**Kick-off: six-axis machine tending arm**

Our integrators build cells in which one floor-mounted robot arm loads ring blanks into two CNC lathes. They buy the arms in, wait months for them and can't get them altered. We want an arm of our own, complete with its gripper. The control cabinet is a separate project.

**Needs**
- Payload 20 kg at the tool flange, gripper included, at 1,717 mm from the swivel axis to the wrist centre. Existing cells are laid out for that reach.
- Machines and tables stand all round, so the arm must turn a full 180° each way, with no dead sector.
- Swivel, shoulder and elbow at least 170°/s; wrist axes at least 360°/s.
- Repeatability ±0.1 mm at the flange.
- Blanks are aluminium rings, 120 mm outside, 104 mm bore, 26 mm high, perhaps with sharp edges. The lathes hold them by the bore.
- One entry through the door must take out the finished part and put in the next. Gripper and parts have a clear circle of 600 mm to turn in.
- Nothing may fall, neither arm nor part, when power or air fails.
- If control fails at full speed, swivel, shoulder and elbow must still be stopped at the end of their travel.
- Arm and gripper at most 300 kg, for the forklifts on site.

**Fits**
- Floor plate: four M16 on a 335 mm square; two 12 mm dowels, 260 mm apart, on a line 170 mm from the centre.
- Tool flange: ISO 9409-1-50-4-M6.
- Supply: 200 V three-phase, 2 kW on average; air at 6 bar.

**Surroundings:** coolant mist and chips, two shifts a day.

**Volume and cost:** 300 a year, at a factory cost of 15,000 euros with gripper, without cabinet.

**Shop:** we assemble, and have ordinary milling, turning and grinding. Within reach are suppliers of sheet metal, weldments, plastics moulded or printed, extrusions, forgings, rubber, castings of every kind, gears and coatings.

## Design

## What 20 kg at 1,717 mm asks of each joint

The shoulder stands 150 mm in front of the swivel axis. The lower arm is 760 long. The forearm runs 795 along a line 140 above the elbow, so elbow to wrist is √(795² + 140²) = 807, and 150 + 760 + 807 = 1,717.

Stretched level, the flange is 1.67 m from the shoulder. The payload alone takes 20 × 9.81 × 1.67 = 328 N m there, and 20 × 9.81 × 0.91 = 179 N m at the elbow. Estimated link masses bring these to about 995 and 350 N m.

| Axis | Load | Motor × ratio, before losses | Rated / peak |
|---|---|---|---|
| Swivel | an estimated 157 kg m² × 15 rad/s² = 2,360 N m, briefly | 10 × 121 = 1,210 | 1,000 / 2,500 |
| Shoulder | 995 (estimate) | 1,210 | 1,000 / 2,500 |
| Elbow | 350 (estimate) | 5 × 101 = 505 | 412 / 1,029 |
| Roll | 20 × 9.81 × 0.105 = 21 | 1.9 × 84.6 = 161 | 105 / 315 |
| Bend | 21 | 1.27 × 80 = 102 | 63 / 137 |
| Twist | none, if the load is centred | 1.27 × 50 = 64 | 33 / 73 |

The bend's 63 N m lets 20 kg hang about 200 mm beyond the flange. The shoulder allows no such overhang at full stretch. Its motor covers the 995 N m continuously only if the drive loses less than 1 − 995 / 1,210 = 18 %.

Speed limits the ratios. At 4,500 rpm, 121 to 1 gives 223°/s, of which 190 to 197 are used. A ratio of 161 would give 168°/s and miss the target.

## Choices that shape the arm

| Choice | Taken | Rejected | Reason |
|---|---|---|---|
| Main reducers | cycloidal, with their own main bearings | planetary | 3′ of play is 1.5 mm at 1,717 mm |
| Lower arm | aluminium, on one side | iron | each extra kilogram halfway up costs 3.7 N m at the shoulder, which has 5 left |
| Twist motor | in the forearm, with belt and mitre gears | on the wrist | the motor is 120 long; the fork's throat is 117 from the bend axis |
| Gripper lines | outside a solid wrist | through a hollow one | hollow gears and reducers on two more axes cost too much |
| Gripper | two heads on a bar | one head | one head needs two entries |

The outside lines have a price: with this gripper the controller must keep the bend to ±120° and the twist to ±180°. The bare arm has ±150° and ±455°.

## Carrying torque through thin aluminium

With the arm upright, the swivel twists the lower arm. A 10 mm web closes its beam to a box, and the harness lies outside the web in a trough. Per 1,000 N m the side walls carry 1,000,000 / (2 × 110 × 44 × 8.3) = 12 MPa. The holes raise that locally. Without the web the beam would be an open channel, over ten times softer.

Twelve M10 screws on a 124 circle hold the arm to the shoulder reducer. At 40 kN each, friction carries 12 × 40 × 0.15 × 62 = 4,460 N m, against a peak of 2,500. A bare screw head would press the casting with 377 MPa; a 20 mm washer brings that to 183.

The roll reducer's crossed roller bearing carries the whole forearm. I estimate 710 N m with shoulder and elbow both at peak, against a rating of 849. The same moment gives 17 MPa in the neck, 90 outside and 72 inside.

## Stopping a joint that turns a full circle

A fixed lug can't allow ±180° and also stop the arm. The turntable's lug therefore pushes a loose steel dog along a groove in the base, up to an aluminium tube, 3° beyond the range. The tube should bear the drive's peak, 2,500 / 0.204 = 12.3 kN, and fold at about 15 kN. Over 45 mm that takes 675 J. The stretched arm has about 930 J at full speed, which leaves 255 J to the motor's brake, and a failed control may not apply it. Before release each tube must therefore be long enough to take the whole by itself, 930 / 15 = 62 mm of folding and a reserve on top, as energy and folding force are both estimates. That takes more slack in the energy chain and a groove that is wider as well as longer, or the straight tube would foul its curve. Room for it has still to be worked out: a tube of 62 × 70 / 45 = 96 mm, before any reserve, ends the groove 47° from the rear, and its shelf would stand over the floor screws at 45°. The cabinet must also cut the motor's power when control fails: against its peak, a tube has only 15 − 12.3 = 2.7 kN left to slow the arm.

Shoulder and elbow meet rubber blocks, each backed by a solid lug. In a crash the rubber bottoms and the lugs take over. How hard that blow is on lugs, screws and reducers must be worked out before release; it may call for thicker buffers.

## Holding and swapping the rings

The lathes hold the bore, so three fingers grip the outside. The heads are 370 apart. An open finger reaches 185 + 78 + 4 = 267 from the twist axis, a circle of 534. Without air, springs hold 60 N a jaw: 3 × 60 × 0.15 = 27 N of grip on a 2 N ring. The valves stay as they are without power. All six motors have spring-applied brakes.

## Harness, air and coolant

Trunks enter at the rear of the base and loop round its pedestal in a circular energy chain. Those for the outer axes climb the lower arm's trough and loop to the elbow, from where leads run through the hollow roll axis to the wrist motors. Nylon clamps squeeze each sheath by 0.8 mm. Junction blocks are potted, covers lie on liquid gasket, and the turntable's well and the base drain outward.

## Pieces and processes at 300 a year

| Pieces | Material | Process | What it asks |
|---|---|---|---|
| Base; turntable | cast iron; ductile iron | sand cast, milled | 1.2° draft, 3 mm stock; their weight doesn't load the shoulder |
| Lower arm, elbow housing, neck, fork, side covers | A356 | sand cast, machined | the same draft; cored rooms |
| Wrist housing, cap, gripper bar | 6061-T6 | milled | tool access from few sides |
| Pulleys, roll flange, cable tube, adapter, spline sleeve | 6061-T6 | turned | round forms, but for the sleeve's square flange |
| Wrist shafts, tool flange, clamp ring | 42CrMo4 | turned | |
| Trunnion, bearing cartridge; fingers | C45 | turned; milled | |
| Input gears | 16MnCr5 | hobbed, case hardened | bore ground afterwards |
| Covers, plates, trays | steel, stainless, aluminium sheet | laser cut | flat parts |
| Cable clamps | PA12 | sintered | no tool |
| Buffers | NBR | moulded | draft |
| Stop dog; crush tubes | S235; 6063-T6 | milled; sawn | |
| Battery board for the encoders | FR4 | etched, cut to outline | |

The cost aim decides for sand casting: patterns are cheap, while dies for pieces this large would be spread over only 300 arms a year. It also keeps the large motors in the open, without housings.

Motors and reducers of the three main axes share a gear mesh. Each pair of seats is cut in one set-up, with 0.03 mm of play on the pilots.

**Bought:** servo motors, reducers, belts, bearings, mitre gears, gripper heads, valves, chain and connectors. The three main reducers and the bend's come with their dowels fitted: pressed in here, these would load the bearings of a closed reducer.

## Building and servicing it

1. Fit trays, chain and dog in the base. Lower the turntable with its reducer on to it and screw it from below.
2. Drop in the swivel motor from above; add the shoulder drive and the lower arm.
3. Build elbow, forearm and wrist on a bench, then bolt them to the lower arm's head.
4. Draw in the harness, close the covers, fit the gripper.

The chain is changed through a hatch in the base. Wrist belts are reached under the side covers and tightened by sliding the motor plates. The roll belt is worse: the wrist leads pass through its loop, so the forearm and the roll reducer must come off.

## Check against the brief

| Target | Verdict |
|---|---|
| 20 kg at 1,717 mm | reach met; payload to be tested: 995 of 1,000 N m at the shoulder, on estimated masses |
| ±180° swivel | met: the stop lies 3° beyond, and the energy chain has 17° to spare |
| 170 and 360°/s | met by motor speed and ratio, 190 to 210 and 410 to 620; under full load to be tested |
| ±0.1 mm | to be tested |
| Ring size and grip | met: fingers close on 120 and open 4 a side |
| One entry, 600 mm circle | met by the solid parts, 534; the swing of the hose loop to be tested |
| Nothing falls | brakes and springs provided; to be tested. The shoulder's brake must hold 995 / 121 = 8.2 N m, and its torque is still to be specified |
| Stops at full speed | swivel not met without the brake, 675 of 930 J; shoulder and elbow to be tested, and above all the longer crush tube, with the arm stretched and loaded and the brake held open |
| 300 kg | to be weighed; the estimate is 272 kg |
| Floor plate, tool flange | met: four 18 mm holes on a 335 square, two 12 mm dowel holes 260 apart at 170; four M6 on a 50 circle, 31.5 register, 6 mm pin |
| 200 V, 6 bar | met: motors for 200 V, gripper heads for 6 bar, valves for up to 8 |
| 2 kW average | to be tested on a real cycle; light links and brakes that can hold during cutting help |
| Coolant and chips, two shifts a day | to be tested; the open motors still need a protection class in their order, and the life of reducers, bearings and belts a calculation |
| 15,000 euros | not costed; served by sand castings, open motors, solid wrist, flat sheet and untooled clamps |

Weak spots I accept: the roll belt's access and the range lost to the gripper lines. The shoulder's thin margin stays open: the links must be weighed and the 995 N m reckoned anew, and if it passes 1,000, the links must become lighter or the reducer larger. The model still lacks the longer crush tubes, their longer and wider groove and the added slack in the energy chain.

design.py (build123d, millimetres) builds the pieces and their assembly, and ends with product, the parts list, where each made piece names the folder of its shop programs. Its other words: bodies: what moves as one, the first standing still; joins: how the copies of a body hold; joints: a tree, each at 0 in the pose drawn; stops: copies that meet at the end of a range; couples: gears, screws, belts and cables; followers: pushed along until they touch; cables: drawn only; order: each copy with the way it comes from, and how far; show: about six seconds of the product at work; stands: false if it is held, hung or bolted down; mounted: what a wall, door or bench holds; pushed: stays until it is moved on; yearly: how many are made in a year; spec: the ratings, loads, sizes and flows of such a product; drives: what moves each axis; tools: tool points with their payload; tolerances: datums, sizes and fits that matter, by piece. Part 1 of 5:

FILE: design.py
"""Six-axis machine tending arm, 20 kg at 1717 mm, with a double three-jaw gripper.

x is the robot's right and y its front. Each link is drawn in a frame of its own, set up under "Frames".
"""

import math
from functools import cache
from typing import NamedTuple

from build123d import *


# ---------------------------------------------------------------- Axes and pose
SHOULDER_Z, SHOULDER_Y = 505, 150
LOWER_ARM = 760
ELBOW_OFFSET = 140
FOREARM = 795
WRIST_DROP = 105
BASE_TURN, LEAN, DIP, BAR_TURN = 21, 28, 26, -30  # base against turntable, lower arm back, forearm down, gripper bar
SWIVEL_RANGE, SHOULDER_RANGE, ELBOW_RANGE = (-180, 180), (-155, 105), (-80, 160)  # the elbow folds until the fork is near the shoulder's bracket

# ---------------------------------------------------------------- Shop sizes
PITCH = {3: 0.5, 4: 0.7, 5: 0.8, 6: 1, 8: 1.25, 10: 1.5, 12: 1.75, 16: 2}
TAP_DRILL = {3: 2.5, 4: 3.3, 5: 4.2, 6: 5, 8: 6.8, 10: 8.5, 12: 10.2, 16: 14}
CLEARANCE = {3: 3.4, 4: 4.5, 5: 5.5, 6: 6.6, 8: 9, 10: 11, 12: 13.5, 16: 18}
CAP_HEAD = {3: (5.5, 2.5), 4: (7, 3), 5: (8.5, 4), 6: (10, 5), 8: (13, 6), 10: (16, 8), 12: (18, 10)}  # ISO 4762: head, key
WASHERS = {10: (10.5, 20, 2), 12: (13, 24, 2.5)}  # ISO 7089: bore, outside, thickness
DRILL_POINT = 140
DRAFT, BLEND = 1.2, 5  # of castings: degrees, and the radius where two shapes meet
STOCK = 3  # on cast faces that are machined
LEAD_IN = 0.5
SLIP = 0.04  # off a spigot's diameter
CLOSE = 0.01  # off a spigot that centres a gear mesh, the middle of h6
PILOT_PLAY, MESH_PLAY = 0.1, 0.02  # on a bore over 100: milled, and ground to the middle of H7 where it centres a gear mesh
DOWEL, CARRIER_DOWEL, DOWEL_PRESS = (6, 16), (8, 20), 0.03  # diameter and length; off the hole that keeps the dowel
DOWEL_SLOT = 7  # beside a close pilot the dowel enters a slot so long, which points at the axis
DIAMOND_HEAD, DIAMOND_LAND, DIAMOND_WAIST = 7, 1, 4  # of the diamond pin, a dowel with a relieved head: its length, each land's width, and across the relief
DOWEL_POSITION = 0.025  # zone of register and dowel hole at the tool flange, where ISO 9409-1 has both round
ZERO_PIN = 4  # each axis but the shoulder has a hole in either link, and a gauge with two pins enters both at its zero
BOND = 0.02  # play of a seat that is bonded with retaining compound
FINE_PITCH = 1.5  # of cable glands and bulkhead fittings
SHEET = 2
TOOLING_HOLE = 6.6  # holds a casting down on the machine
BLOCK_SCREWS = [(-20, 0), (20, 0)]  # of the junction blocks
SQUEEZE = 0.8  # off a cable's diameter, in the eye of a clamp or grommet
BUSH_LIP, BUSH_OVER = (3, 2), 0.8  # of grommets: width and thickness of a lip; each is larger a side by what a cast hole may stray
POWER_TRUNK, SIGNAL_TRUNK, AIR_TUBE, GREASE_TUBE = 12, 9, 8, 10
SMALL_LEADS = 5, 6  # encoder and power of axes 4 to 6


# ---------------------------------------------------------------- Drives; z runs from the motor's flange toward the reducer
class Servo(NamedTuple):
    frame: float
    corner: float  # diameter across the flange's corners
    flange: float
    pcd: float
    screw: int
    spigot: float
    spigot_length: float
    shaft: float
    shaft_length: float
    key: tuple  # width, from, to
    stator: float  # each section ends so far behind the flange
    brake: float
    length: float
    cap: float


MAIN_MOTOR = Servo(130, 166, 12, 145, 8, 110, 5, 22, 35, (6, 10, 30), 104, 142, 182, 94)
ELBOW_MOTOR = MAIN_MOTOR._replace(stator=88, brake=130, length=175)
WRIST_MOTOR = Servo(60, 80, 7, 70, 5, 50, 3, 14, 30, (5, 10, 28), 68, 98, 120, 56)
ROLL_MOTOR = WRIST_MOTOR._replace(stator=96, brake=126, length=150)
PLUG_SPOTS = 20, 58, 56  # encoder and brake socket from the cap's end, power socket from the flange
SOCKET_OUT, SIGNAL_PLUG, BRAKE_PLUG, POWER_PLUG = 14, 16, 17, 28  # the last three are threads
PLUG_INSERT = 4, 6  # so much under the thread, and so long: a plug enters only the socket of its own size
LEAD_PLUG, LEAD_NOSES, LEAD_NOSE = (16, 12, 9), ((13, 6), (10, 8)), 2  # of the small motors: neither the encoder's nose nor the power's enters the other's socket


class Cycloid(NamedTuple):
    od: float
    pilot: float
    seat: float  # the case's flange bears here
    flange_end: float
    case_end: float
    face: float  # of the output
    output: float
    pcd: float
    output_pcd: float
    output_screws: int
    output_thread: int
    cranks: int
    spur_teeth: int


MAIN_REDUCER = Cycloid(222, 190, 70, 90, 122, 130, 160, 206, 124, 12, 10, 3, 54)
ELBOW_REDUCER = Cycloid(190, 160, 66, 84, 108, 115, 130, 175, 96, 6, 12, 2, 45)
CASE_START, CASE_SCREWS, CASE_GRIP, RING_PINS = 56, 12, 10, 40
MODULE, INPUT_TEETH, SPUR_Z, BACKLASH = 1.25, 18, (52, 64), 0.1
INPUT_HUB, INPUT_RELIEF = (36, 7, 40), (28.4, 31)  # diameter, from, to
INPUT_BEVEL = 7  # so far along the hub its shoulder falls back, clear of the hob
MOTOR_WALL, GEAR_ROOM, PILOT_LENGTH = 22, 47, 10  # between motor and gear room, the same at the shoulder, and how much of that fits

BELT_PITCH, BELT_WIDTH, BELT_Z, PITCH_LINE = 5, 9, 24, 0.57  # HTD 5M
PULLEY_TEETH, ROLL_PULLEY_TEETH = 26, 44
GROOVE_R, GROOVE_DEPTH, GROOVE_FLARE, GROOVE_TIP = 1.6, 2.2, 6, 0.45  # HTD 5M: root radius, depth, degrees a flank, tip radius
ROLL_BELT, BEND_BELT, TWIST_BELT = 77, 120, 160  # teeth
PULLEY_Z = 7, 17, 18.5, 30  # nose, flange, teeth, end
PLATE_SIZE, PLATE_THICK, PLATE_SLOTS, PLATE_TRAVEL = (62, 88), 6, (40, 75), 4

# ---------------------------------------------------------------- Base
FOOT, FOOT_THICK, FOOT_BOLTS, FOOT_DOWELS = 375, 22, 335, (170, 260)
BASE_R, BASE_TOP, BASE_WALL, BASE_FLOOR = 186, 170, 13, 14
PEDESTAL_R, PEDESTAL_PLATE = 94, 22
BOX_HALF, BOX_BACK, BOX_FRONT, BOX_TOP, BOX_WALL, DUCT_TOP = 107, -322, -252, 178, 13, 140
PANEL_SIZE, PANEL_Z, PANEL_THICK = (208, 124), 74, 5
SOCKET_X, SOCKET_Z, AIR_Z = 50, 73, 104
GREASE_Z, GREASE_TURN = 40, -72  # the swivel reducer's old grease leaves through the panel, by a tube beyond the energy chain's reach
HATCH_X, HATCH_Z, HATCH, HATCH_RIM = 188, 92, (130, 90), 15  # in the right wall, to change the harness
SOCKET_SCREWS, SOCKET_CUT_OUT = (32, 103), (35, 86)  # heavy-duty housing size 16B
EARTH_BOSS, DRAIN_GROOVE = (22, 32), (10, 4, 138, 212, 290)  # diameter, top; width, depth, from and to what radius, and how far under the duct
CHAIN_R, CHAIN_BEND, CHAIN_SIZE, CHAIN_END = 145, 85, (40, 35), 36  # the energy chain round the pedestal: its circle, its bend, width and height, length of an end bracket
CHAIN_TURN = 145  # degrees round the base at which its bend begins, with the swivel at zero
TRAY_R, TRAY_ARC, TRAY_TURNS, TRAY_THICK = (110, 167), (13, 102.8), (0, 90, 180), 3  # the chain lies on three of them
CHAIN_LIFT = TRAY_THICK + CHAIN_SIZE[1] / 2
CHAIN_LANES = {  # from the chain's middle: away from the swivel axis, and toward the outside of the bend; diameter
    "deck power": (-6.5, 5.5, POWER_TRUNK), "arm power": (6.5, 5.5, POWER_TRUNK), "deck signals": (-9.5, -6, SIGNAL_TRUNK), "air": (0, -6, AIR_TUBE), "arm signals": (9.5, -6, SIGNAL_TRUNK)}
COMB_SIZE, COMB_SCREWS, COMB_ANGLES, COMB_TO_END = (46, 16, 37), 37, (-8, 27), 12  # angles: on the base, on the turntable, and on to the chain's bracket
BOARD_SIZE, BOARD_THICK, BOARD_CORNER, BOARD_PLUG, STANDOFF = (170, 38), 1.6, 2, 74, 8
BOARD_HOLES = [(x, y) for x in (-80, 0, 80) for y in (-14, 14)]
BOARD_CELLS, CELL_PEGS = (-71, -11), ((2.75, 6), (49.25, -6))  # each holder's plus pin, and its pegs from there

# ---------------------------------------------------------------- Turntable
SKIRT_R, SKIRT_Z = 230, (163, 190, 208)  # lip, edge, foot of the drum
DRUM_R, LEDGE_Z, DECK_Z, WELL_R, WELL_Z = 193, 238, 273, 168, 240
SWIVEL_MOTOR_Z, MOTOR_PAD = 242, (142, 40)  # pad: width, corner
WALL_CHORD, WALL_THICK, WALL_Z, FRONT_WALL_Z = ((-126, -146), (-168, 96)), 18, 366, 404
WALL_SCREW = 108, 121  # along the left wall, and up from its foot
EYE_X, EYE_Y, EYE_Z = 120, -100, 376
EYE_PAD, WEB_FOOT, WEB_BOSS = (42, 58), 20, (18, 6)  # the right eye's pad; the flat on which the web ends, and the boss there
BRACKET_X, BRACKET_R, MOTOR_BOSS_R = (20, 62, 78, 110), 130, 90  # motor face, disc, web, right face
ZERO_PAD, ZERO_SLOT = (60, 660), (8, 14)  # width, top; a pin in the slot enters the lower arm's lug at the shoulder's zero
GREASE_BOSS, UPSTAND = (26, 3), (5, 8)  # on the bracket; round the harness way

# ---------------------------------------------------------------- Hard stops
# At shoulder and elbow a lug meets a rubber block that a second lug backs. The block cushions the drive's peak torque; in a crash at speed it bottoms, and the lugs take the rest.
OVERRUN = {"swivel": 3, "shoulder": 2, "elbow": 1}  # degrees from the end of the range to the stop
BUFFER, BUFFER_FLOOR, BUFFER_SCREWS, BUFFER_SINK = (48, 22, 18), 4, [(-13, 0), (13, 0)], 11
STOP_R, STOP_LUG, STOP_LUG_X = 152, (40, 54), 135  # the shoulder's: radius, thickness and length, top
EAR_R, EAR_HALF, EAR_X, EAR_ANGLE = (108, 133), 21, 88, 31  # on the lower arm, for the elbow's buffers
# The swivel turns a full circle, so its lug first pushes a loose dog along a groove in the base, up to an aluminium tube.
# The tube bears the drive's peak torque, and in a crash folds at about 15 kN: 3.1 kN m, which reducer and lower arm bear. Its 45 mm take 670 J and the brake 430; the arm stretched at full speed has 930.
DOG_R, DOG_WIDTH, DOG_PLAY, DOG_ARC, DOG_Z, DOG_CORNER = 204, 24, 0.4, 6, (139, 176), 4.2  # arc: degrees to either side
CRUSH_TUBE, CRUSH_SCREW = (16, 1.5, 70), 6  # diameter, wall, length; the screw from its far end
CRUSH_ARC = math.degrees(math.asin(CRUSH_TUBE[2] / 2 / DOG_R))
SHELF_R, SHELF_Z, SHELF_ARC, SWIVEL_LUG = 228, (124, 159), 44, 5  # the last two in degrees to either side
DOG_TRAVEL = OVERRUN["swivel"] + SWIVEL_LUG + DOG_ARC

# ---------------------------------------------------------------- Lower arm; z along it
# Upright, it is twisted by the swivel: 33 MPa at that drive's rated torque, and 20 at the 15 rad/s2 to which the controller holds it.
ARM_HALF, HUB_R, HEAD_R, ARM_WALL = 60, 108, 105, 8
ARM_INNER, ARM_PARTING, ARM_OUTER, HUB_X, HEAD_X = 150, 165, 248, (114, 192), (122, 178)
HOOD_Z = 128, 545
ARM_WEB_X, ARM_WEB_END = (196, 206), 528  # the web closes the beam to a box; the harness lies outside it, in a trough under the cover
ARM_WINDOW, WINDOW_HALF, ARM_INNER_WALL = (100, 490), 35, 14  # the wall with the holes is the thickest
ARM_HOLES = (0, 263, 34), (0, 461, 34), (-15, 562, 50)  # y, z, diameter
ARM_BOSSES, ARM_BOSS_HIGH, LUG_HALF = (100, 265, 375), 8, 24  # bosses: across, along, middle
ENTRY_Z, ARM_EARTH_Z, ARM_BLOCK_Z, LOOP_CLAMP_Z = 150, 256, 300, 440  # along the trough
ENTRY_CLAMP, ENTRY_PLAY, ENTRY_SCREWS, ENTRY_SINK = (74, 20, 22), 0.4, [(-28, 0), (28, 0)], 14  # either half
ENTRY_LANES = {"air": -14, "arm power": 0, "arm signals": 15}
LOOP_CLAMP, LOOP_SCREWS, LOOP_LANES = (66, 24, 13), [(0, -6), (0, 6)], (-18, 28, -8, -27, 8, 18.5)  # either half; the lanes of ARM_CABLES
GREASE_POCKET = 50  # in the middle of each reducer's seat
FACE_RING, RING_GLAND = 64, 1.5  # the bore of the O-ring round it, and the room for a cord of 2
ARM_CABLES = 9, 6, 7, 8, 8, 10  # through the last hole: power, brake and encoder of the elbow; air, signal and power trunks

# ---------------------------------------------------------------- Elbow; y along the forearm
ELBOW_R, CUP_R, ELBOW_END = 108, 97, 119
ELBOW_MOTOR_X, ELBOW_MOTOR_TURN = 35, 25
ROLL_BOX = (-68, 70), (-68, 180), (0, 208), (62, 199), (84, 162), (84, 112), (52, 68), (0, 64)
LID_Y, LID_THICK, ELBOW_WALL = -108, 4, 7
LID_STOCK = 11  # the casting stands on it, clear of the stop lug, while its nose is cut
BELT_CASE_X, BELT_CASE_Y, BELT_CASE_HALF = -152, (108, 152), 47
NOSE_R, NOSE_Y = 88, 190
NOSE_BARREL, PULLEY_ROOM = [(50, 88), (78, 114, 12), (78, 164, 8), (NOSE_R, 172, 3)], 62  # radius and y, from the root; radius
ELBOW_LUG_X, LUG_END = (60, 84), 116  # where the upper and the rear lug begin, and where both end
ROLL_BLOCK_AT, ROLL_BLOCK_GRIP = (10, -16, 184), 16  # under the roof
GREASE_PLUGS = (63, 202), (44, 227)  # x, angle
HOSE_PORT = -44, 14
TRUNKS, TRUNK_R, SADDLE_ANGLE = {-11: 8, 0: 10, 11: 8}, 116, -45  # air, power and signals along the drum: lane and diameter
SADDLE_X, SADDLE_SIZE, SADDLE_SCREWS = 28, (54, 16, 9), [(-21, 0), (21, 0)]
PORT_X, PORT_R, PORT_ANGLE, PORT_OUT = 37, 122, 25, 14  # where they enter the roll housing: the mouth stands so far out along the tangent
PORT_SIZE, PORT_CORNER, PORT_FRAME, PORT_SCREWS = (44, 26), 9, (74, 40, 6), [(-30, 0), (30, 0)]  # their plugs pass with 6 to spare


class StrainWave(NamedTuple):  # z = 0 on the seat, output toward +z
    od: float
    flange: tuple
    pcd: float
    screw: int
    body: float
    ends: tuple
    face: float
    output: float
    output_pcd: float
    output_screws: int
    output_thread: int
    ratio: int


ROLL_REDUCER = StrainWave(175, (0, 14), 158, 6, 140, (-40, 26), 30, 118, 88, 12, 6, 50)
BEND_REDUCER = StrainWave(107, (-9, 0), 96, 4, 86, (-22, 10), 14, 68, 40, 8, 8, 80)
BEND_SPIGOT = 20, 7  # in the middle of its output
ROLL_INPUT, ROLL_INPUT_PCD, ROLL_INPUT_Z, ROLL_BORE = 64, 55, -48, 46
ROLL_FLANGE_THICK, NECK_PILOT = 12, 106
ROLL_PIN_ANGLE = 15  # between two threads of the output

# ---------------------------------------------------------------- Forearm; y along its axis
NECK_FLANGE_R, NECK_ROOT_R, NECK_R, NECK_BORE, NECK_WAY = 79, 62, 45, 72, 36
NECK_PCD, FORK_PCD, FORK_PILOT = 142, 58, 46
FORK_BACK, FORK_HALF, FORK_SIDE, FORK_CORNER = 388, 58, 72, 32
FORK_GAP, FORK_THROAT, FORK_WALL, FORK_FRAME = 46, 678, 7, 16
THROAT_WALL, THROAT_HOLE, FORK_GRIP = 9, 68, 14  # the driver reaches the neck's screws through the hole
COVER_DEPTH, COVER_WALL, COVER_SLOPE, COVER_LAND = 40, 4.5, 17, 8
VALVE_AT, VALVE_SIZE, VALVE_SCREWS = (0, 490), (70, 84, 24), (56, 70)

# ---------------------------------------------------------------- Wrist; z = 0 on the bend axis, tool toward -z
WRIST_HALF, WRIST_CORNER, CAP_Z, CAP_SCREWS = 44, 4, (-77, -101), 71
WRIST_ROOM, WRIST_LEFT_WALL = 54, -32
CLAMP_GAP = 0.2  # left open, so that the screws squeeze the outer ring of the crossed roller bearing
CLAMP_SPRING, CLAMP_SPRING_BAND = 0.12, 0.02  # the clamp ring bends so far over the inner ring, and then seats on the tool flange
CROSS_ROLLER = 50, 80, 13, -93  # bore, outside, width, lower face
CUP_OD, CUP_PCD, CUP_WIDTH, CUP_BOSS, CUP_BOSS_PCD, CUP_BORE, CUP_SHAFT, TWIST_RATIO = 70, 62, 7.5, 32, 24, 16, 9, 50
CUP_FLOOR, CUP_HUB, CUP_SEAT_Z, CUP_GREASE_Z = -21.3, 12.2, -54.7, -63
SMALL_BEARING, SUPPORT_BEARING, SUPPORT_X = (15, 28, 7), (70, 90, 10), 49  # 6902 and 6814
MITRE_MODULE, MITRE_TEETH, MITRE_BORE, MITRE_FRONT, MITRE_BACK = 1.5, 20, 10, 12, 27
CARTRIDGE_D, CARTRIDGE_Z, CARTRIDGE_FLANGE, CARTRIDGE_PCD, TRUNNION_PCD = 38, -38, (56, 5), 47, 62
SLEEVE_D, SLEEVE_BORE, SLEEVE_FLANGE, SLEEVE_LIP = 76, 54, 5, 4  # carries the circular spline on the cap
FLANGE_D, FLANGE_PCD, FLANGE_REGISTER, FLANGE_PIN = 63, 50, 31.5, 6  # ISO 9409-1-50-4-M6

# ---------------------------------------------------------------- Gripper; z = 0 on the tool flange
ADAPTER_D, ADAPTER_BORE, ADAPTER_LENGTH = 68, 20, 50
BAR_THICK, BAR_WIDTH, BAR_END_R, HEAD_SPAN = 16, 62, 44, 370
HEAD_D, HEAD_HEIGHT, HEAD_PCD, JAW_DROP = 76, 44, 58, 8
JAW_STROKE, JAW_SPARE = 6, 2  # in all, and what is left of it when the fingers meet the blank
FINGER_WIDTH, FINGER_R, FINGER_SCREWS = 14, (14, 78), (20, 32)
FINGER_SLEEVE, FINGER_RELIEF = (5.3, 8, 5), 2.5  # centring sleeves: bore, outside, length; radius of the undercut
BAR_FLAT, CLIP_EYE, CLIP_BORE, CLIP_FOOT = (48, 45), (14, 8.8), 12, 1.8  # for the P-clips of the gripper's lines: the eye from the screw and above the seat
BLANK_D, BLANK_BORE, BLANK_HEIGHT = 120, 104, 26


# ---------------------------------------------------------------- Frames
def facing(origin, normal, x=None):
    """A plane that looks along normal."""
    return Plane(origin, x_dir=x or ((0, 1, 0) if normal[0] else (1, 0, 0)), z_dir=normal)


def polar(r, angle):
    return r * math.cos(math.radians(angle)), r * math.sin(math.radians(angle))


def circle_of(count, pcd, start=0):
    return [polar(pcd / 2, start + 360 * k / count) for k in range(count)]


def corners(width, height, x=0, y=0):
    return [(x + i * width / 2, y + j * height / 2) for i, j in ((-1, -1), (1, -1), (1, 1), (-1, 1))]


def pitch_radius(teeth):
    return teeth * BELT_PITCH / (2 * math.pi)


def belt_centres(belt, first, second):
    free = (belt - (first + second) / 2) * BELT_PITCH
    return (free + math.sqrt(free**2 - 8 * (pitch_radius(first) - pitch_radius(second)) ** 2)) / 4


UP, DOWN, RIGHT, LEFT, FRONT, BACK = (0, 0, 1), (0, 0, -1), (1, 0, 0), (-1, 0, 0), (0, 1, 0), (0, -1, 0)
BASE = Rot(0, 0, BASE_TURN)
ARM = Pos(0, SHOULDER_Y, SHOULDER_Z) * Rot(LEAN, 0, 0)
ELBOW = Pos((ARM * Pos(0, 0, LOWER_ARM)).position) * Rot(-DIP, 0, 0)
FORE = ELBOW * Pos(0, 0, ELBOW_OFFSET)
WRIST = FORE * Pos(0, FOREARM, 0) * Rot(DIP, 0, 0)
TOOL = WRIST * Pos(0, 0, -WRIST_DROP) * Rot(0, 0, BAR_TURN)

SWIVEL_DRIVE = facing((0, 0, SWIVEL_MOTOR_Z), DOWN, BACK)
SHOULDER_DRIVE = facing((BRACKET_X[0], SHOULDER_Y, SHOULDER_Z), RIGHT, BACK)
ELBOW_DRIVE = facing((ELBOW_MOTOR_X, 0, 0), RIGHT, (0, *polar(1, ELBOW_MOTOR_TURN - 90)))
ROLL_CENTRES = belt_centres(ROLL_BELT, PULLEY_TEETH, ROLL_PULLEY_TEETH)
ROLL_DRIVE = facing((-ROLL_CENTRES, BELT_CASE_Y[0] - PLATE_THICK, ELBOW_OFFSET), FRONT)
ROLL_SEAT = facing((0, NOSE_Y, ELBOW_OFFSET), FRONT)
BEND_DRIVE = facing((-FORK_SIDE, FOREARM - belt_centres(BEND_BELT, PULLEY_TEETH, PULLEY_TEETH), 0), LEFT)
TWIST_DRIVE = facing((FORK_SIDE, FOREARM - belt_centres(TWIST_BELT, PULLEY_TEETH, PULLEY_TEETH), 0), RIGHT)
BEND_SEAT = facing((2 - WRIST_HALF - BEND_REDUCER.face, FOREARM, 0), RIGHT)
NECK_Y = NOSE_Y + ROLL_REDUCER.face + ROLL_FLANGE_THICK


# ---------------------------------------------------------------- Features
class Holes(NamedTuple):
    """Equal holes at spots of a plane that looks out of the metal. A seat has a flat floor, and a face takes off what stands above the plane."""

    kind: str
    plane: Plane
    spots: list
    d: float
    depth: float
    thread: float = 0
    lead_in: float = 0
    above: float = 0
    fine: bool = False

    def places(self, lift=0):
        return [self.plane.location * Pos(x, y, lift) for x, y in self.spots]

    def slot_ends(self):
        reach = (DOWEL_SLOT - self.d) / 2
        return [[tuple(v * (1 + side * reach / math.hypot(*spot)) for v in spot) for side in (-1, 1)] for spot in self.spots]

    def pitch(self):
        return FINE_PITCH if self.fine else PITCH[self.d]

    def drill(self):
        if self.kind == "tap":
            return self.d - FINE_PITCH if self.fine else TAP_DRILL[self.d]
        return self.d - (0.2 if self.d > ZERO_PIN else 0.1) * (self.kind == "ream")


CENTRE = [(0, 0)]


def drilled(plane, spots, d, depth):
    return Holes("drill", plane, spots, d, depth)


def reamed(plane, spots, d, depth):
    return Holes("ream", plane, spots, d, depth)


def tapped(plane, spots, m, thread, fine=False):
    return Holes("tap", plane, spots, m, thread + 2 * PITCH[m], thread, fine=fine)


def seat(plane, d, depth, lead_in=LEAD_IN, spots=CENTRE):
    return Holes("seat", plane, spots, d, depth, lead_in=lead_in)


def pilot_bore(plane, d, depth):
    """For a reducer's output, or the body of a belt-driven one."""
    return seat(plane, d + PILOT_PLAY, depth)


def mesh_bore(plane, d, depth, lead_in=1):
    """For the spigot of a large motor, or of the reducer that its gear meshes in."""
    return seat(plane, d + MESH_PLAY, depth, lead_in)


def ring_gland(output_seat):
    """For the O-ring between a reducer's output and its seat."""
    return seat(output_seat.plane.offset(-output_seat.depth), FACE_RING + 4, RING_GLAND, 0)


def faced(plane, d, above=STOCK, spots=CENTRE):
    return Holes("face", plane, spots, d, 0, above=above)


def through(holes, plane, depth):
    """Clearance holes for the screws of those tapped holes."""
    return drilled(plane, [tuple(plane.to_local_coords(p.position))[:2] for p in holes.places()], CLEARANCE[holes.d], depth + 1)


def dowel_hole(holes, plane, depth, place=Location()):
    """For the free end of the dowel that those holes keep; place: where their piece lies."""
    return reamed(plane, [tuple(plane.to_local_coords((place * p).position))[:2] for p in holes.places()], round(holes.d), depth)


def slotted(holes):
    """Those dowel holes drawn out toward the origin of their plane: the pilot there centres the piece, and the dowel only clocks it."""
    return holes._replace(kind="slot")


def zero_hole(point, way):
    return reamed(facing(point, way, RIGHT), CENTRE, ZERO_PIN, 6)


def outline(points, plane=Plane.XY):
    """A closed sketch through (u, v), or (u, v, radius) where the corner is rounded."""
    with BuildSketch(plane) as sketch:
        turn = sum(a[0] * b[1] - a[1] * b[0] for a, b in zip(points, [*points[1:], points[0]]))
        Polygon(*[p[:2] for p in (points if turn > 0 else points[::-1])], align=None)
        for u, v, radius in (p for p in points if len(p) == 3):
            fillet(sketch.vertices().sort_by_distance((u, v, 0))[0], radius)
    return sketch.sketch


def rounded(points, radius):
    return [(u, v, radius) for u, v in points]


def half_section(profile):
    return outline(profile, Plane.XZ)


def turned(profile):
    """A body of revolution about z through (r, z)."""
    with BuildPart() as part:
        revolve(half_section(profile), Axis.Z)
    return part.part


def disc(d, plane=Plane.XY, at=(0, 0)):
    with BuildSketch(plane) as sketch:
        with Locations(at):
            Circle(d / 2)
    return sketch.sketch


def hole_profile(holes):
    r, top = holes.d / 2, max(holes.above, 0.01)
    if holes.kind in ("seat", "face"):
        mouth = [(r + holes.lead_in + top, top), (r, -holes.lead_in)] if holes.lead_in else [(r, top)]
        return [(0, top), *mouth, (r, -holes.depth), (0, -holes.depth)]
    drill, under = holes.drill() / 2, {"tap": holes.thread, "ream": holes.depth - 1}.get(holes.kind, 0)
    step = [(r, top), (r, -under), (drill, -under)] if under else [(r, top)]
    return [(0, top), *step, (drill, -holes.depth), (0, -holes.depth - drill / math.tan(math.radians(DRILL_POINT / 2)))]


def slot_sketch(holes):
    with BuildSketch(holes.plane) as slots:
        for spot, (_, end) in zip(holes.spots, holes.slot_ends()):
            SlotCenterPoint(spot, end, holes.d)
    return slots.sketch


def cut(*features):
    """Takes these holes out of the part that is being built."""
    for holes in features:
        if holes.kind == "slot":
            extrude(slot_sketch(holes), -holes.depth, mode=Mode.SUBTRACT)
            continue
        tool = turned(hole_profile(holes))
        add([place * tool for place in holes.places()], mode=Mode.SUBTRACT)


def on_plane(edges, axis, at):
    return edges.filter_by(lambda e: all(abs(tuple(e @ t)["XYZ".index(axis)] - at) < 1e-4 for t in (0, 0.3, 0.6)))


def drafted(sketch, length, way, edge=0, draft=DRAFT):
    """A boss that tapers along way, with its far edge rounded."""
    with BuildPart() as part:
        extrude(sketch, length, dir=way, taper=draft)
        if edge:
            fillet(part.faces().sort_by(Axis((0, 0, 0), way))[-1].edges(), edge)
    return part.part


def motor_seat(drive, motor=MAIN_MOTOR):
    """The spigot bore and the threads for a large motor; these are blind, so that no grease passes the O-ring by."""
    face = facing(drive.origin, -drive.z_dir, drive.x_dir)
    return mesh_bore(face, motor.spigot, MOTOR_WALL + 1), tapped(face, circle_of(4, motor.pcd, 45), motor.screw, 15)


def case_seat(drive, reducer):
    """The pilot bore and the threads for a cycloidal reducer's case."""
    face = drive.offset(reducer.seat)
    return mesh_bore(face, reducer.pilot, reducer.seat - CASE_START + 1), tapped(face, circle_of(CASE_SCREWS, reducer.pcd, 15), 8, 18)


def carrier_pin(reducer):
    """Clocks a cycloidal reducer's output on its link."""
    return reamed(Plane.XY.offset(reducer.face), [polar(reducer.output_pcd / 2, 180 / reducer.output_screws)], CARRIER_DOWEL[0] - DOWEL_PRESS, 13)


def gear_room(reducer, wall, belly=0):
    """The cored room between motor and reducer, with stock on its bores; a belly of that radius keeps the wall round it even."""
    spigot, room, lip, end = MAIN_MOTOR.spigot / 2 - STOCK, reducer.pilot / 2 - (STOCK if belly else 6), reducer.od / 2 - 2, reducer.flange_end + 8
    if belly:
        return [(0, -8), (spigot, -8), (spigot, wall), (belly, wall, 5), (belly, wall + 16, 5), (room, wall + 20, 3), (room, end), (0, end)]
    return [(0, -8), (spigot, -8), (spigot, wall), (room, wall, 4), (room, reducer.seat + STOCK), (lip, reducer.seat + STOCK), (lip, end), (0, end)]


def chain_anchor(z, way, angle):
    """The threads for a comb, and for the energy chain's end bracket behind it; x points away from the swivel axis."""
    comb, end = (facing((*polar(CHAIN_R, a), z), way, (*polar(1, a), 0)) for a in (angle, angle + COMB_TO_END))
    return tapped(comb, [(side * COMB_SCREWS / 2, 0) for side in (-1, 1)], 4, 9.5), tapped(end, [(side * CHAIN_SIZE[0] / 4, 0) for side in (-1, 1)], 5, 9)


def ring_sector(radii, start, end, z, corner, lean=0):
    """Part of a ring about z; its ends lean so many degrees outward from the radial."""
    middle, reach = sum(radii) / 2, radii[1] - radii[0]
    first, last = ([tuple(Vector(polar(middle, a)) + Vector(polar(out * reach, a + turn)))[:2] for out in (-1, 1)] for a, turn in ((start, -lean), (end, lean)))
    with BuildSketch(Plane.XY.offset(z)) as sector:
        Circle(radii[1])
        Circle(radii[0], mode=Mode.SUBTRACT)
        add(outline([(0, 0), *first, *[polar(2 * radii[1], start + (end - start) * k / 4) for k in (1, 2, 3)], *last[::-1]]), mode=Mode.INTERSECT)
        fillet(sector.vertices().filter_by(lambda v: abs(v.Y) > 1e-3), corner)
    return sector.sketch


# ---------------------------------------------------------------- Base
PEDESTAL_Z = SWIVEL_MOTOR_Z - MAIN_REDUCER.face
BOX_MIDDLE = (BOX_BACK + BOX_FRONT) / 2
PANEL = facing((0, BOX_BACK, PANEL_Z), BACK)
FOOT_SPOTS = faced(Plane.XY.offset(FOOT_THICK - 2), 34, spots=corners(FOOT_BOLTS, FOOT_BOLTS))
FOOT_HOLES = drilled(FOOT_SPOTS.plane, FOOT_SPOTS.spots, CLEARANCE[16], FOOT_THICK)
FOOT_PINS = reamed(facing((0, 0, 0), DOWN), [(FOOT_DOWELS[0], side * FOOT_DOWELS[1] / 2) for side in (-1, 1)], 12, FOOT_THICK + 2)
PEDESTAL_FACE = faced(Plane.XY.offset(PEDESTAL_Z + 3), 2 * PEDESTAL_R + 4)
PEDESTAL_SEAT = pilot_bore(PEDESTAL_FACE.plane, MAIN_REDUCER.output, 3)
PEDESTAL_GLAND = ring_gland(PEDESTAL_SEAT)
PEDESTAL_SPOTS = faced(facing((0, 0, PEDESTAL_Z - PEDESTAL_PLATE), DOWN), 20, spots=circle_of(MAIN_REDUCER.output_screws, MAIN_REDUCER.output_pcd))
PEDESTAL_HOLES = drilled(PEDESTAL_SPOTS.plane, PEDESTAL_SPOTS.spots, CLEARANCE[10], PEDESTAL_PLATE + 1)
BOX_LID_THREADS = tapped(Plane.XY.offset(BOX_TOP), corners(2 * BOX_HALF - BOX_WALL, BOX_FRONT - BOX_BACK - BOX_WALL - 3, y=BOX_MIDDLE), 5, 10)
BASE_DRAINS = drilled(facing((0, 0, 0), DOWN), circle_of(8, 250, 22.5), TOOLING_HOLE, BASE_FLOOR + 1)  # each in a cast pocket, with a groove to the foot's edge
DRAIN_WAYS = [(start, far if far[1] < BOX_FRONT else near) for start, near, far in zip(*(circle_of(8, 2 * r, 22.5) for r in DRAIN_GROOVE[2:]))]
PEDESTAL_PIN = dowel_hole(carrier_pin(MAIN_REDUCER), Plane.XY.offset(PEDESTAL_Z), 10, SWIVEL_DRIVE.location)
BASE_ZERO = zero_hole((0, BASE_R - 2, BASE_TOP - 22), FRONT)
EARTH_FACE = faced(Plane.XY.offset(EARTH_BOSS[1]), EARTH_BOSS[0] + 4, spots=[(-74, BOX_MIDDLE)])  # kept bare
EARTH_THREAD = tapped(EARTH_FACE.plane, EARTH_FACE.spots, 5, 10)
BASE_COMB_THREADS, BASE_CHAIN_THREADS = chain_anchor(BASE_FLOOR, UP, COMB_ANGLES[0])
TRAY_THREADS = [tapped(facing((0, 0, BASE_FLOOR), UP, (*polar(1, turn), 0)), [polar(TRAY_R[0] + 7, a) for a in (33, 85)], 5, 9) for turn in TRAY_TURNS]
GREASE_FACE = faced(PEDESTAL_SPOTS.plane, PEDESTAL_SPOTS.d)  # under the reducer's bore, at the lowest point of its grease
GREASE_DRAIN = tapped(GREASE_FACE.plane, CENTRE, 12, 11, fine=True)._replace(depth=PEDESTAL_PLATE + 1)
GREASE_WAY = drilled(facing((*polar(PEDESTAL_R + 2, GREASE_TURN), GREASE_Z), (*polar(1, GREASE_TURN), 0), UP), CENTRE, GREASE_TUBE + 2, 16)
HATCH_FACE = facing((HATCH_X, 0, HATCH_Z), RIGHT)
HATCH_THREADS = tapped(HATCH_FACE, corners(HATCH[0] + HATCH_RIM, HATCH[1]), 5, 10)
PANEL_THREADS = tapped(PANEL, [(x, y) for x in (-98, 0, 98) for y in (-55, 55) if x or y > 0], 5, 10)
CRUSH_TUBES = [facing((*polar(DOG_R, side * (DOG_ARC + DOG_TRAVEL + 2 * CRUSH_ARC) - 90), DOG_Z[0]), UP, (*polar(1, side * (DOG_ARC + DOG_TRAVEL + CRUSH_ARC - 90) - 90), 0)) for side in (-1, 1)]  # at the groove's ends, x toward the dog
CRUSH_THREADS = [tapped(plane, [(CRUSH_SCREW, 0)], 4, 10.5) for plane in CRUSH_TUBES]
CRUSH_HOLE = drilled(Plane.XY.offset(CRUSH_TUBE[0]), CRUSH_THREADS[0].spots, CLEARANCE[4], CRUSH_TUBE[0] + 1)


def dog_outline():
    """Its ends lie flat on the tubes."""
    return ring_sector((DOG_R - DOG_WIDTH / 2, DOG_R + DOG_WIDTH / 2), -90 - DOG_ARC, DOG_ARC - 90, DOG_Z[0], 3, CRUSH_ARC)


def dog_groove():
    half, arc = (DOG_WIDTH + DOG_PLAY) / 2, DOG_ARC + DOG_TRAVEL + 2 * CRUSH_ARC
    return ring_sector((DOG_R - half, DOG_R + half), -90 - arc, arc - 90, DOG_Z[0], DOG_CORNER, -CRUSH_ARC)


@cache
def base_outside():
    floor = Plane.XY.offset(-STOCK)
    with BuildPart() as base:
        add(drafted(outline(rounded(corners(FOOT, FOOT), 22), floor), FOOT_THICK + STOCK, UP, 3))
        add(drafted(disc(2 * BASE_R, Plane.XY.offset(FOOT_THICK - 4)), BASE_TOP - FOOT_THICK + 4, UP, 3))
        fillet(base.edges(Select.NEW), BLEND)
        add(drafted(outline(rounded(corners(2 * BOX_HALF - 8, 170, y=-215), 8), floor), DUCT_TOP + STOCK, UP, 6))
        fillet(base.edges(Select.NEW), BLEND)
        add(drafted(outline(rounded(corners(2 * BOX_HALF + 8, BOX_FRONT - BOX_BACK + 9, y=BOX_MIDDLE - 0.5), 8), floor), BOX_TOP + 2 * STOCK, UP))
        fillet(base.edges(Select.NEW), BLEND)
        # shelf for the stop dog, and the hatch's frame
        add(drafted(ring_sector((BASE_R - 25, SHELF_R), -90 - SHELF_ARC, SHELF_ARC - 90, SHELF_Z[0], 14, -CRUSH_ARC), SHELF_Z[1] - SHELF_Z[0], UP, 2))
        frame = outline(rounded(corners(40, HATCH[0] + 2 * HATCH_RIM + 8, HATCH_X + STOCK - 20), 4), Plane.XY.offset(HATCH_Z - HATCH[1] / 2 - HATCH_RIM))
        add(drafted(frame, HATCH[1] + 2 * HATCH_RIM, UP, 2, 0))
    return base.part


@cache
def base_rooms():
    """The ring room in which the harness loops, its duct to the connector box, and the hollow of the pedestal."""
    inner, top = BASE_R - BASE_WALL, PEDESTAL_Z + 3 + STOCK
    hollow, roof = PEDESTAL_R - 14, PEDESTAL_Z - PEDESTAL_PLATE - 2
    with BuildPart() as rooms:
        revolve(half_section([(0, top), (PEDESTAL_R, top), (PEDESTAL_R + 2, BASE_FLOOR, 8), (inner, BASE_FLOOR, 4), (inner - 2, BASE_TOP + 5), (0, BASE_TOP + 5)]), Axis.Z)
        extrude(outline(rounded(corners(176, 96, y=PANEL_Z), 8), Plane.XZ.offset(130)), 205)
        extrude(outline(rounded(corners(*HATCH), 14), HATCH_FACE.offset(8)), -42)
        add(drafted(outline(rounded(corners(2 * (BOX_HALF - BOX_WALL), BOX_FRONT - BOX_BACK - 2 * BOX_WALL, y=BOX_MIDDLE), 8), Plane.XY.offset(BOX_TOP + 8)), BOX_TOP + 8 - BASE_FLOOR, DOWN, 5, 0))
        revolve(half_section([(0, -8), (hollow + 3, -8), (hollow, roof, 5), (0, roof)]), Axis.Z)
        add([drafted(disc(24, Plane.XY.offset(-STOCK - 1), spot), STOCK + 6, UP, 2, 8) for spot in BASE_DRAINS.spots])
        add(drafted(disc(EARTH_BOSS[0] + 1, Plane.XY.offset(BASE_FLOOR - 1), EARTH_FACE.spots[0]), EARTH_BOSS[1] + STOCK - BASE_FLOOR, UP), mode=Mode.SUBTRACT)
    return rooms.part


def make_base():
    with BuildPart() as base:
        add(base_outside())
        add(base_rooms(), mode=Mode.SUBTRACT)
        split(bisect_by=Plane.XY, keep=Keep.TOP)
        split(bisect_by=Plane.XY.offset(BOX_TOP), keep=Keep.BOTTOM)
        split(bisect_by=PANEL, keep=Keep.BOTTOM)
        extrude(outline(corners(FOOT, HATCH[1] + 2 * HATCH_RIM + 2), HATCH_FACE), STOCK + 1, mode=Mode.SUBTRACT)
        extrude(dog_groove(), SHELF_Z[1] - DOG_Z[0] + 1, dir=UP, mode=Mode.SUBTRACT)
        with BuildSketch():
            for start, end in DRAIN_WAYS:
                SlotCenterPoint(tuple((a + b) / 2 for a, b in zip(start, end)), end, DRAIN_GROOVE[0])
        extrude(amount=DRAIN_GROOVE[1], mode=Mode.SUBTRACT)
        cut(FOOT_SPOTS, FOOT_HOLES, FOOT_PINS, PEDESTAL_FACE, PEDESTAL_SEAT, PEDESTAL_GLAND, PEDESTAL_SPOTS, PEDESTAL_HOLES, PEDESTAL_PIN)
        cut(BOX_LID_THREADS, PANEL_THREADS, BASE_DRAINS, EARTH_FACE, EARTH_THREAD, BASE_COMB_THREADS, BASE_ZERO)
        cut(BASE_CHAIN_THREADS, *TRAY_THREADS, HATCH_THREADS, GREASE_FACE, GREASE_DRAIN, GREASE_WAY, *CRUSH_THREADS)
    return base.part


def make_stop_dog():
    """The turntable keeps it in its groove"""
    with BuildPart() as dog:
        extrude(dog_outline(), DOG_Z[1] - DOG_Z[0], dir=UP)
    return dog.part


def make_crush_tube():
    """The swivel's buffer, renewed after a crash"""
    d, wall, length = CRUSH_TUBE
    with BuildPart() as tube:
        with BuildSketch(Plane.YZ):
            with Locations((0, d / 2)):
                Circle(d / 2)
                Circle(d / 2 - wall, mode=Mode.SUBTRACT)
        extrude(amount=length)
        cut(CRUSH_HOLE)
    return tube.part


# ---------------------------------------------------------------- Turntable
SWIVEL_CASE_FACE = faced(SWIVEL_DRIVE.offset(MAIN_REDUCER.seat), MAIN_REDUCER.od + 12)
SWIVEL_CASE_BORE, SWIVEL_CASE_THREADS = case_seat(SWIVEL_DRIVE, MAIN_REDUCER)
SWIVEL_MOTOR_BORE = mesh_bore(SWIVEL_DRIVE.offset(MOTOR_WALL), MAIN_MOTOR.spigot, MOTOR_WALL + 1, 0)
SWIVEL_MOTOR_MOUTH, SWIVEL_MOTOR_THREADS = motor_seat(SWIVEL_DRIVE)
SWIVEL_GREASE = tapped(Plane.XY.offset(WELL_Z), [polar(81, a) for a in (97, 180)], 8, 12)._replace(depth=MOTOR_WALL + 2)  # fill and vent; the old grease leaves through the pedestal
SHOULDER_MOTOR_FACE = faced(facing(SHOULDER_DRIVE.origin, LEFT), 2 * MOTOR_BOSS_R - 2)
SHOULDER_MOTOR_BORE, SHOULDER_MOTOR_THREADS = motor_seat(SHOULDER_DRIVE)
SHOULDER_RELIEF = faced(SHOULDER_DRIVE.offset(PILOT_LENGTH), MAIN_MOTOR.spigot + 2, GEAR_ROOM - PILOT_LENGTH + 1)
SHOULDER_LIP = seat(SHOULDER_DRIVE.offset(MAIN_REDUCER.flange_end), MAIN_REDUCER.od + 2, MAIN_REDUCER.flange_end - MAIN_REDUCER.seat)
SHOULDER_CASE_BORE, SHOULDER_CASE_THREADS = case_seat(SHOULDER_DRIVE, MAIN_REDUCER)
STOP_FRAMES = [(Pos(0, SHOULDER_Y, SHOULDER_Z) * Rot(end - side * OVERRUN["shoulder"], 0, 0), side) for end, side in zip(SHOULDER_RANGE, (1, -1))]  # the lower arm at either stop
STOP_THREADS = [tapped(Plane(frame * facing((STOP_LUG_X - BUFFER[1] / 2 - 1, side * (LUG_HALF + BUFFER[2]), STOP_R), (0, -side, 0), UP).location), BUFFER_SCREWS, 5, 10) for frame, side in STOP_FRAMES]
TABLE_ZERO = zero_hole((0, SKIRT_R, SKIRT_Z[0] + 10), FRONT)
WEB_THREAD = tapped(Plane.XY.offset(EYE_Z + WEB_BOSS[1]), [(BRACKET_X[2] + 12, EYE_Y + WEB_FOOT / 2 + 2)], 8, 14)  # for a transport bracket
WALL_TURN = math.degrees(math.atan2(WALL_CHORD[0][0] - WALL_CHORD[1][0], WALL_CHORD[1][1] - WALL_CHORD[0][1]))
WALL_THREAD = tapped(Plane(Pos(*WALL_CHORD[0], LEDGE_Z - 8) * Rot(0, 0, WALL_TURN) * Rot(0, DRAFT, 0) * facing((0, *WALL_SCREW), LEFT).location), CENTRE, 5, 11.5)  # for a customer's cable clip
EYE_SPOTS = faced(Plane.XY.offset(EYE_Z), 27, 9, spots=[(side * EYE_X, EYE_Y) for side in (-1, 1)])
EYE_THREADS = tapped(EYE_SPOTS.plane, EYE_SPOTS.spots, 10, 20)
DECK_THREADS = tapped(Plane.XY.offset(DECK_Z), [polar(WELL_R + 9, a) for a in (-118, -99, -81, -62)], 5, 10)
SHOULDER_GREASE = tapped(facing((BRACKET_X[1] - GREASE_BOSS[1], SHOULDER_Y, SHOULDER_Z), LEFT), [polar(112, 150)], 8, 13)._replace(depth=16)
WELL_HOLES = drilled(facing((0, 0, WELL_Z - 15), DOWN), [polar(146, -a) for a in (22, 100, 135, 228, 298)], TOOLING_HOLE, DECK_Z - WELL_Z + 18)
WELL_PLUGS = [tapped(Plane.XY.offset(z), [(x, -y) for x, y in spots], 8, 18) for z, spots in ((DECK_Z, WELL_HOLES.spots[:1]), (WELL_Z, WELL_HOLES.spots[1:]))]  # shut after machining

WELL_DRAINS = [drilled(facing((*polar(DRUM_R, a), WELL_Z + 4.5), (*polar(1, a), 0), UP), CENTRE, 10, 35) for a in (105, 125)]  # through the front wall on to the skirt
TABLE_COMB_THREADS, TABLE_CHAIN_THREADS = chain_anchor(WELL_Z - 15, DOWN, COMB_ANGLES[1])
HARNESS_WAY = (0, -142), (104, 40)  # through the floor: middle, size
HARNESS_EXIT = (148, 6), 36  # through the deck, for the arm: middle, diameter


def motor_pad(z, inset=0):
    width, corner = MOTOR_PAD[0] - 2 * inset, MOTOR_PAD[1] - inset
    return outline(rounded(corners(width, width), corner), Plane.XY.offset(z))


def tub_sketch(radius, inset, z):
    """The drum's circle, cut by the chord that the left wall stands on."""
    x0, y0 = WALL_CHORD[0]
    with BuildSketch(Plane.XY.offset(z)) as tub:
        Circle(radius)
        with Locations(Pos(x0 + inset, y0) * Rot(0, 0, WALL_TURN)):
            Rectangle(200, 900, align=(Align.MAX, Align.CENTER), mode=Mode.SUBTRACT)
        if inset:
            with Locations((BRACKET_X[2] + 8, 0)):
                Rectangle(200, 900, align=(Align.MIN, Align.CENTER), mode=Mode.SUBTRACT)
        fillet(tub.vertices(), 22 if inset else 40)
    return tub.sketch


@cache
def turntable_wall():
    """The wall round the swivel motor: level on the left, rising to the bracket in front."""
    with BuildPart() as wall:
        add(drafted(tub_sketch(DRUM_R - 2, 0, LEDGE_Z - 8), 200, UP))
        extrude(outline([(-220, 220), (90, 220), (90, FRONT_WALL_Z), (-75, FRONT_WALL_Z, 70), (-128, WALL_Z, 40), (-220, WALL_Z)], Plane.XZ), 250, both=True, mode=Mode.INTERSECT)
        fillet(wall.edges().filter_by(lambda e: e.bounding_box().min.Z > WALL_Z - 1 and e.center().X < 89 and e.bounding_box().size.Y < 170 and math.hypot(e.center().X, e.center().Y) > 140), 7)
        extrude(outline([(-250, 200), (-152, 200), (-136, DECK_Z), (EYE_Y, WALL_Z), (EYE_Y, 450), (-250, 450)], Plane.YZ), 250, both=True, mode=Mode.SUBTRACT)
        extrude(outline(corners(300, 300, x=50, y=-60), Plane.XY.offset(200)), 250, mode=Mode.SUBTRACT)
    return wall.part


@cache
def shoulder_bracket():
    motor, left, web, right = BRACKET_X
    rise, run = SHOULDER_Z - EYE_Z, SHOULDER_Y - EYE_Y - WEB_FOOT
    rib = math.degrees(math.atan2(rise, run) + math.asin((BRACKET_R - 4) / math.hypot(rise, run)))
    y, z = polar(BRACKET_R - 4, rib + 90)
    with BuildPart() as bracket:
        extrude(outline([(EYE_Y, WELL_Z - 4), (EYE_Y, EYE_Z, 6), (EYE_Y + WEB_FOOT, EYE_Z, 6), (SHOULDER_Y + y, SHOULDER_Z + z), (SHOULDER_Y + 110, SHOULDER_Z - 40), (SHOULDER_Y + 60, 350, 60), (SHOULDER_Y - 2, DECK_Z), (SHOULDER_Y - 2, WELL_Z - 4)], Plane.YZ.offset(web)), right - web)
        fillet([e for x in (web, right) for e in on_plane(bracket.edges(), "X", x) if e.center().Z > WELL_Z], 5)
        depth = right - motor
        add(SHOULDER_DRIVE * turned([(0, -STOCK), (MOTOR_BOSS_R - 2, -STOCK), (MOTOR_BOSS_R, left - motor, 6), (BRACKET_R - 1, left - motor, 10), (BRACKET_R, depth, 3), (0, depth)]))
        with BuildPart() as pad:
            extrude(outline(rounded(corners(right - left - 6, ZERO_PAD[0], (left + right + 2) / 2, SHOULDER_Y), 8), Plane.XY.offset(ZERO_PAD[1])), -45)
            fillet(on_plane(pad.edges(), "Z", ZERO_PAD[1]), 3)
        add(drafted(disc(GREASE_BOSS[0], SHOULDER_GREASE.plane.offset(-2 * GREASE_BOSS[1]), SHOULDER_GREASE.spots[0]), 2 * GREASE_BOSS[1], LEFT, 2))
        add(drafted(disc(WEB_BOSS[0], Plane.XY.offset(EYE_Z - 6), WEB_THREAD.spots[0]), WEB_BOSS[1] + 6, UP, 1.5))
        # lugs behind the shoulder's buffers
        for frame, side in STOP_FRAMES:
            lug = outline(rounded(corners(*STOP_LUG, side * (LUG_HALF + BUFFER[2] + STOP_LUG[0] / 2), STOP_R), 3), Plane.YZ.offset(right - 4))
            add(frame * drafted(lug, STOP_LUG_X - right + 4, RIGHT, 1, 0))
            fillet(bracket.edges(Select.NEW), 2)
    return bracket.part


@cache
def turntable_outside():
    lip, edge, foot = SKIRT_Z
    with BuildPart() as table:
        revolve(half_section([(0, lip - STOCK), (SKIRT_R, lip - STOCK), (SKIRT_R - 0.6, edge + 2, 7), (DRUM_R + 1, foot, 8), (DRUM_R, LEDGE_Z, 7), (0, LEDGE_Z)]), Axis.Z)
        add(drafted(tub_sketch(DRUM_R - 1, 0, LEDGE_Z - 12), DECK_Z - LEDGE_Z + 12, UP, 4))
        add(turntable_wall())
        add(drafted(tub_sketch(WELL_R + 3.5, WALL_THICK - 3.5, FRONT_WALL_Z + 4), FRONT_WALL_Z + 4 - WELL_Z, DOWN, 8), mode=Mode.SUBTRACT)
        add(drafted(motor_pad(WELL_Z - 1, 0.5), SWIVEL_MOTOR_Z + 2 - WELL_Z + 1, UP, draft=3))
        add(drafted(outline(rounded(corners(*(size + 2 * UPSTAND[0] for size in HARNESS_WAY[1]), *HARNESS_WAY[0]), 20), Plane.XY.offset(WELL_Z - 1)), UPSTAND[1] + 1, UP, draft=3))
        add(shoulder_bracket())
        # posts for the lifting eyes
        add(Pos(-EYE_X, EYE_Y) * turned([(0, WELL_Z - 2), (7, WELL_Z - 2), (8, WALL_Z - 50), (15, WALL_Z - 25, 10), (15, EYE_Z + 2, 2), (0, EYE_Z + 2)]))
        add(drafted(outline(rounded(corners(*EYE_PAD, EYE_X - 4, EYE_Y + 10), 8), Plane.XY.offset(DECK_Z - 2)), EYE_Z + 4 - DECK_Z, UP, 4))
        fillet(on_plane(table.edges(Select.NEW), "Z", DECK_Z) + on_plane(on_plane(table.edges(), "Z", DECK_Z), "X", BRACKET_X[3]).sort_by(SortBy.LENGTH)[-1], BLEND)
        # fender at the front left corner
        add(drafted(outline(rounded(corners(46, 28, 98, WALL_Z - 10), 8), Plane.YZ.offset(-142)), 48, LEFT, 5, 2))
        with BuildPart() as gusset:
            extrude(outline([(-152, WALL_Z - 80), (-168, WALL_Z - 32, 30), (-186, WALL_Z - 20), (-152, WALL_Z - 20)], Plane.XZ.offset(-94)), 14, both=True)
            fillet(gusset.edges().filter_by(lambda e: e.center().X < -153 and e.center().Z < WALL_Z - 21 and e.bounding_box().size.Y < 1), 3)
    return table.part


@cache
def turntable_rooms():
    lip, hub = SKIRT_Z[0], SWIVEL_CASE_FACE.d / 2 - 2
    (way_x, way_y), way = HARNESS_WAY
    seat_z, roof = SWIVEL_MOTOR_Z - MAIN_REDUCER.seat - STOCK, SWIVEL_MOTOR_Z - MOTOR_WALL
    spigot, room, groove = MAIN_MOTOR.spigot / 2 - STOCK, MAIN_REDUCER.pilot / 2 - 6, DRUM_R - 15
    with BuildPart() as rooms:
        revolve(half_section([(0, lip - 5), (SKIRT_R - 10, lip - 5), (SKIRT_R - 11, BASE_TOP + 8, 4), (groove, BASE_TOP + 12, 6), (groove - 1, WELL_Z - 15, 8), (hub + 2, WELL_Z - 15, 5), (hub, seat_z), (room, seat_z), (room, roof, 4), (spigot, roof), (spigot, SWIVEL_MOTOR_Z + 6), (0, SWIVEL_MOTOR_Z + 6)]), Axis.Z)
        extrude(outline(rounded(corners(*way, way_x, way_y), 16), Plane.XY.offset(WELL_Z - 25)), 27 + UPSTAND[1])
        extrude(disc(HARNESS_EXIT[1], Plane.XY.offset(WELL_Z - 25), HARNESS_EXIT[0]), DECK_Z - WELL_Z + 30)
        # the deck is hollow on the right of the bracket
        with BuildSketch(Plane.XY.offset(WELL_Z - 25), mode=Mode.PRIVATE) as hollow:
            Circle(groove - 3)
            split(bisect_by=Plane.YZ.offset(hub + 6))
            split(bisect_by=Plane.XZ.offset(-HARNESS_EXIT[0][1] - HARNESS_EXIT[1]))
            fillet(hollow.vertices(), 14)
        add(drafted(hollow.sketch, DECK_Z - WELL_Z + 11, UP, 6))
        add(SHOULDER_DRIVE * turned(gear_room(MAIN_REDUCER, GEAR_ROOM)))
        # the way from the grease plug into the gear room
        with BuildSketch(SHOULDER_GREASE.plane.offset(-10)):
            SlotCenterPoint(polar(96, 150), SHOULDER_GREASE.spots[0], 14)
        extrude(amount=-9)
        # the swivel's stop lug hangs under the skirt, in front
        lug = [polar(r, 90 + side * SWIVEL_LUG) for r, side in ((DOG_R - DOG_WIDTH / 2, 1), (DOG_R - DOG_WIDTH / 2, -1), (SKIRT_R - 4, -1), (SKIRT_R - 4, 1))]
        extrude(outline(rounded(lug, 3), Plane.XY.offset(lip + 1)), 24, dir=UP, mode=Mode.SUBTRACT)
    return rooms.part


def make_turntable():
    with BuildPart() as table:
        add(turntable_outside())
        add(turntable_rooms(), mode=Mode.SUBTRACT)
        split(bisect_by=Plane.XY.offset(SKIRT_Z[0]), keep=Keep.TOP)  # the skirt's edge is the datum between swivel and shoulder
        extrude(motor_pad(SWIVEL_MOTOR_Z), STOCK, mode=Mode.SUBTRACT)
        cut(SWIVEL_CASE_FACE, SWIVEL_CASE_BORE, SWIVEL_CASE_THREADS, SWIVEL_MOTOR_MOUTH, SWIVEL_MOTOR_THREADS, SWIVEL_GREASE)
        cut(SHOULDER_MOTOR_FACE, SHOULDER_MOTOR_BORE, SHOULDER_RELIEF, SHOULDER_MOTOR_THREADS, SHOULDER_LIP, SHOULDER_CASE_BORE, SHOULDER_CASE_THREADS)
        cut(*STOP_THREADS, EYE_SPOTS, EYE_THREADS, WEB_THREAD, WALL_THREAD, DECK_THREADS, SHOULDER_GREASE, WELL_HOLES, *WELL_PLUGS, *WELL_DRAINS, TABLE_COMB_THREADS, TABLE_CHAIN_THREADS, TABLE_ZERO)
        extrude(outline(corners(BRACKET_X[3], ZERO_SLOT[0], BRACKET_X[2], SHOULDER_Y), Plane.XY.offset(ZERO_PAD[1])), ZERO_SLOT[1], dir=DOWN, mode=Mode.SUBTRACT)
    return table.part


# ---------------------------------------------------------------- Lower arm
def arm_end(reducer, z, outer):
    """The pilot for a reducer's output, and the holes of its screws, counterbored for their washers."""
    spots = circle_of(reducer.output_screws, reducer.output_pcd)
    land = facing((outer, 0, z), RIGHT)
    return pilot_bore(facing((ARM_INNER - 4, 0, z), LEFT), reducer.output, 4), faced(land, WASHERS[reducer.output_thread][1] + 2, 24, spots), drilled(land, spots, CLEARANCE[reducer.output_thread], outer - ARM_INNER + 1)


HUB_SEAT, HUB_SPOTS, HUB_HOLES = arm_end(MAIN_REDUCER, 0, ARM_INNER + 32)
HEAD_SEAT, HEAD_SPOTS, HEAD_HOLES = arm_end(ELBOW_REDUCER, LOWER_ARM, ARM_INNER + 23)
HUB_GLAND, HEAD_GLAND = ring_gland(HUB_SEAT), ring_gland(HEAD_SEAT)
ARM_LAND = facing((ARM_OUTER, 0, 0), RIGHT)
ARM_COVER_THREADS = tapped(ARM_LAND, [(y, z) for y in (-44, 44) for z in (150, 275, 400, 525)], 5, 12)
ARM_BOSS_THREADS = tapped(facing((ARM_INNER - ARM_BOSS_HIGH, 0, ARM_BOSSES[2]), LEFT), corners(*ARM_BOSSES[:2]), 8, 12)
HUB_PIN = dowel_hole(carrier_pin(MAIN_REDUCER), facing((ARM_INNER, 0, 0), LEFT), 10, facing((0, 0, 0), RIGHT, BACK).location)
HEAD_PIN = dowel_hole(carrier_pin(ELBOW_REDUCER), facing((ARM_INNER, 0, LOWER_ARM), LEFT), 10, facing((0, 0, LOWER_ARM), RIGHT).location)
EAR = Pos(0, 0, LOWER_ARM) * Rot(EAR_ANGLE, 0, 0)
EAR_THREADS = [tapped(Plane(EAR * Pos(ARM_PARTING, sum(EAR_R) / 2, side * EAR_HALF) * Rot(0, -side * DRAFT, 0) * facing((EAR_X + BUFFER[0] / 2 + 2 - ARM_PARTING, 0, 0), (0, 0, side)).location), BUFFER_SCREWS, 5, 10) for side in (1, -1)]
LUG_ZERO = reamed(facing((HUB_X[0], 0, ZERO_PAD[1] - SHOULDER_Z - ZERO_SLOT[1] + ZERO_SLOT[0] / 2), LEFT), CENTRE, ZERO_SLOT[0], 12)
ELBOW_ZERO_ANGLE, HEAD_SCREW_ANGLE = -25, 210
HEAD_ZERO = zero_hole(tuple(Vector(HEAD_X[0] + 7, *polar(HEAD_R - 1.5, ELBOW_ZERO_ANGLE)) + (0, 0, LOWER_ARM)), (0, *polar(1, ELBOW_ZERO_ANGLE)))
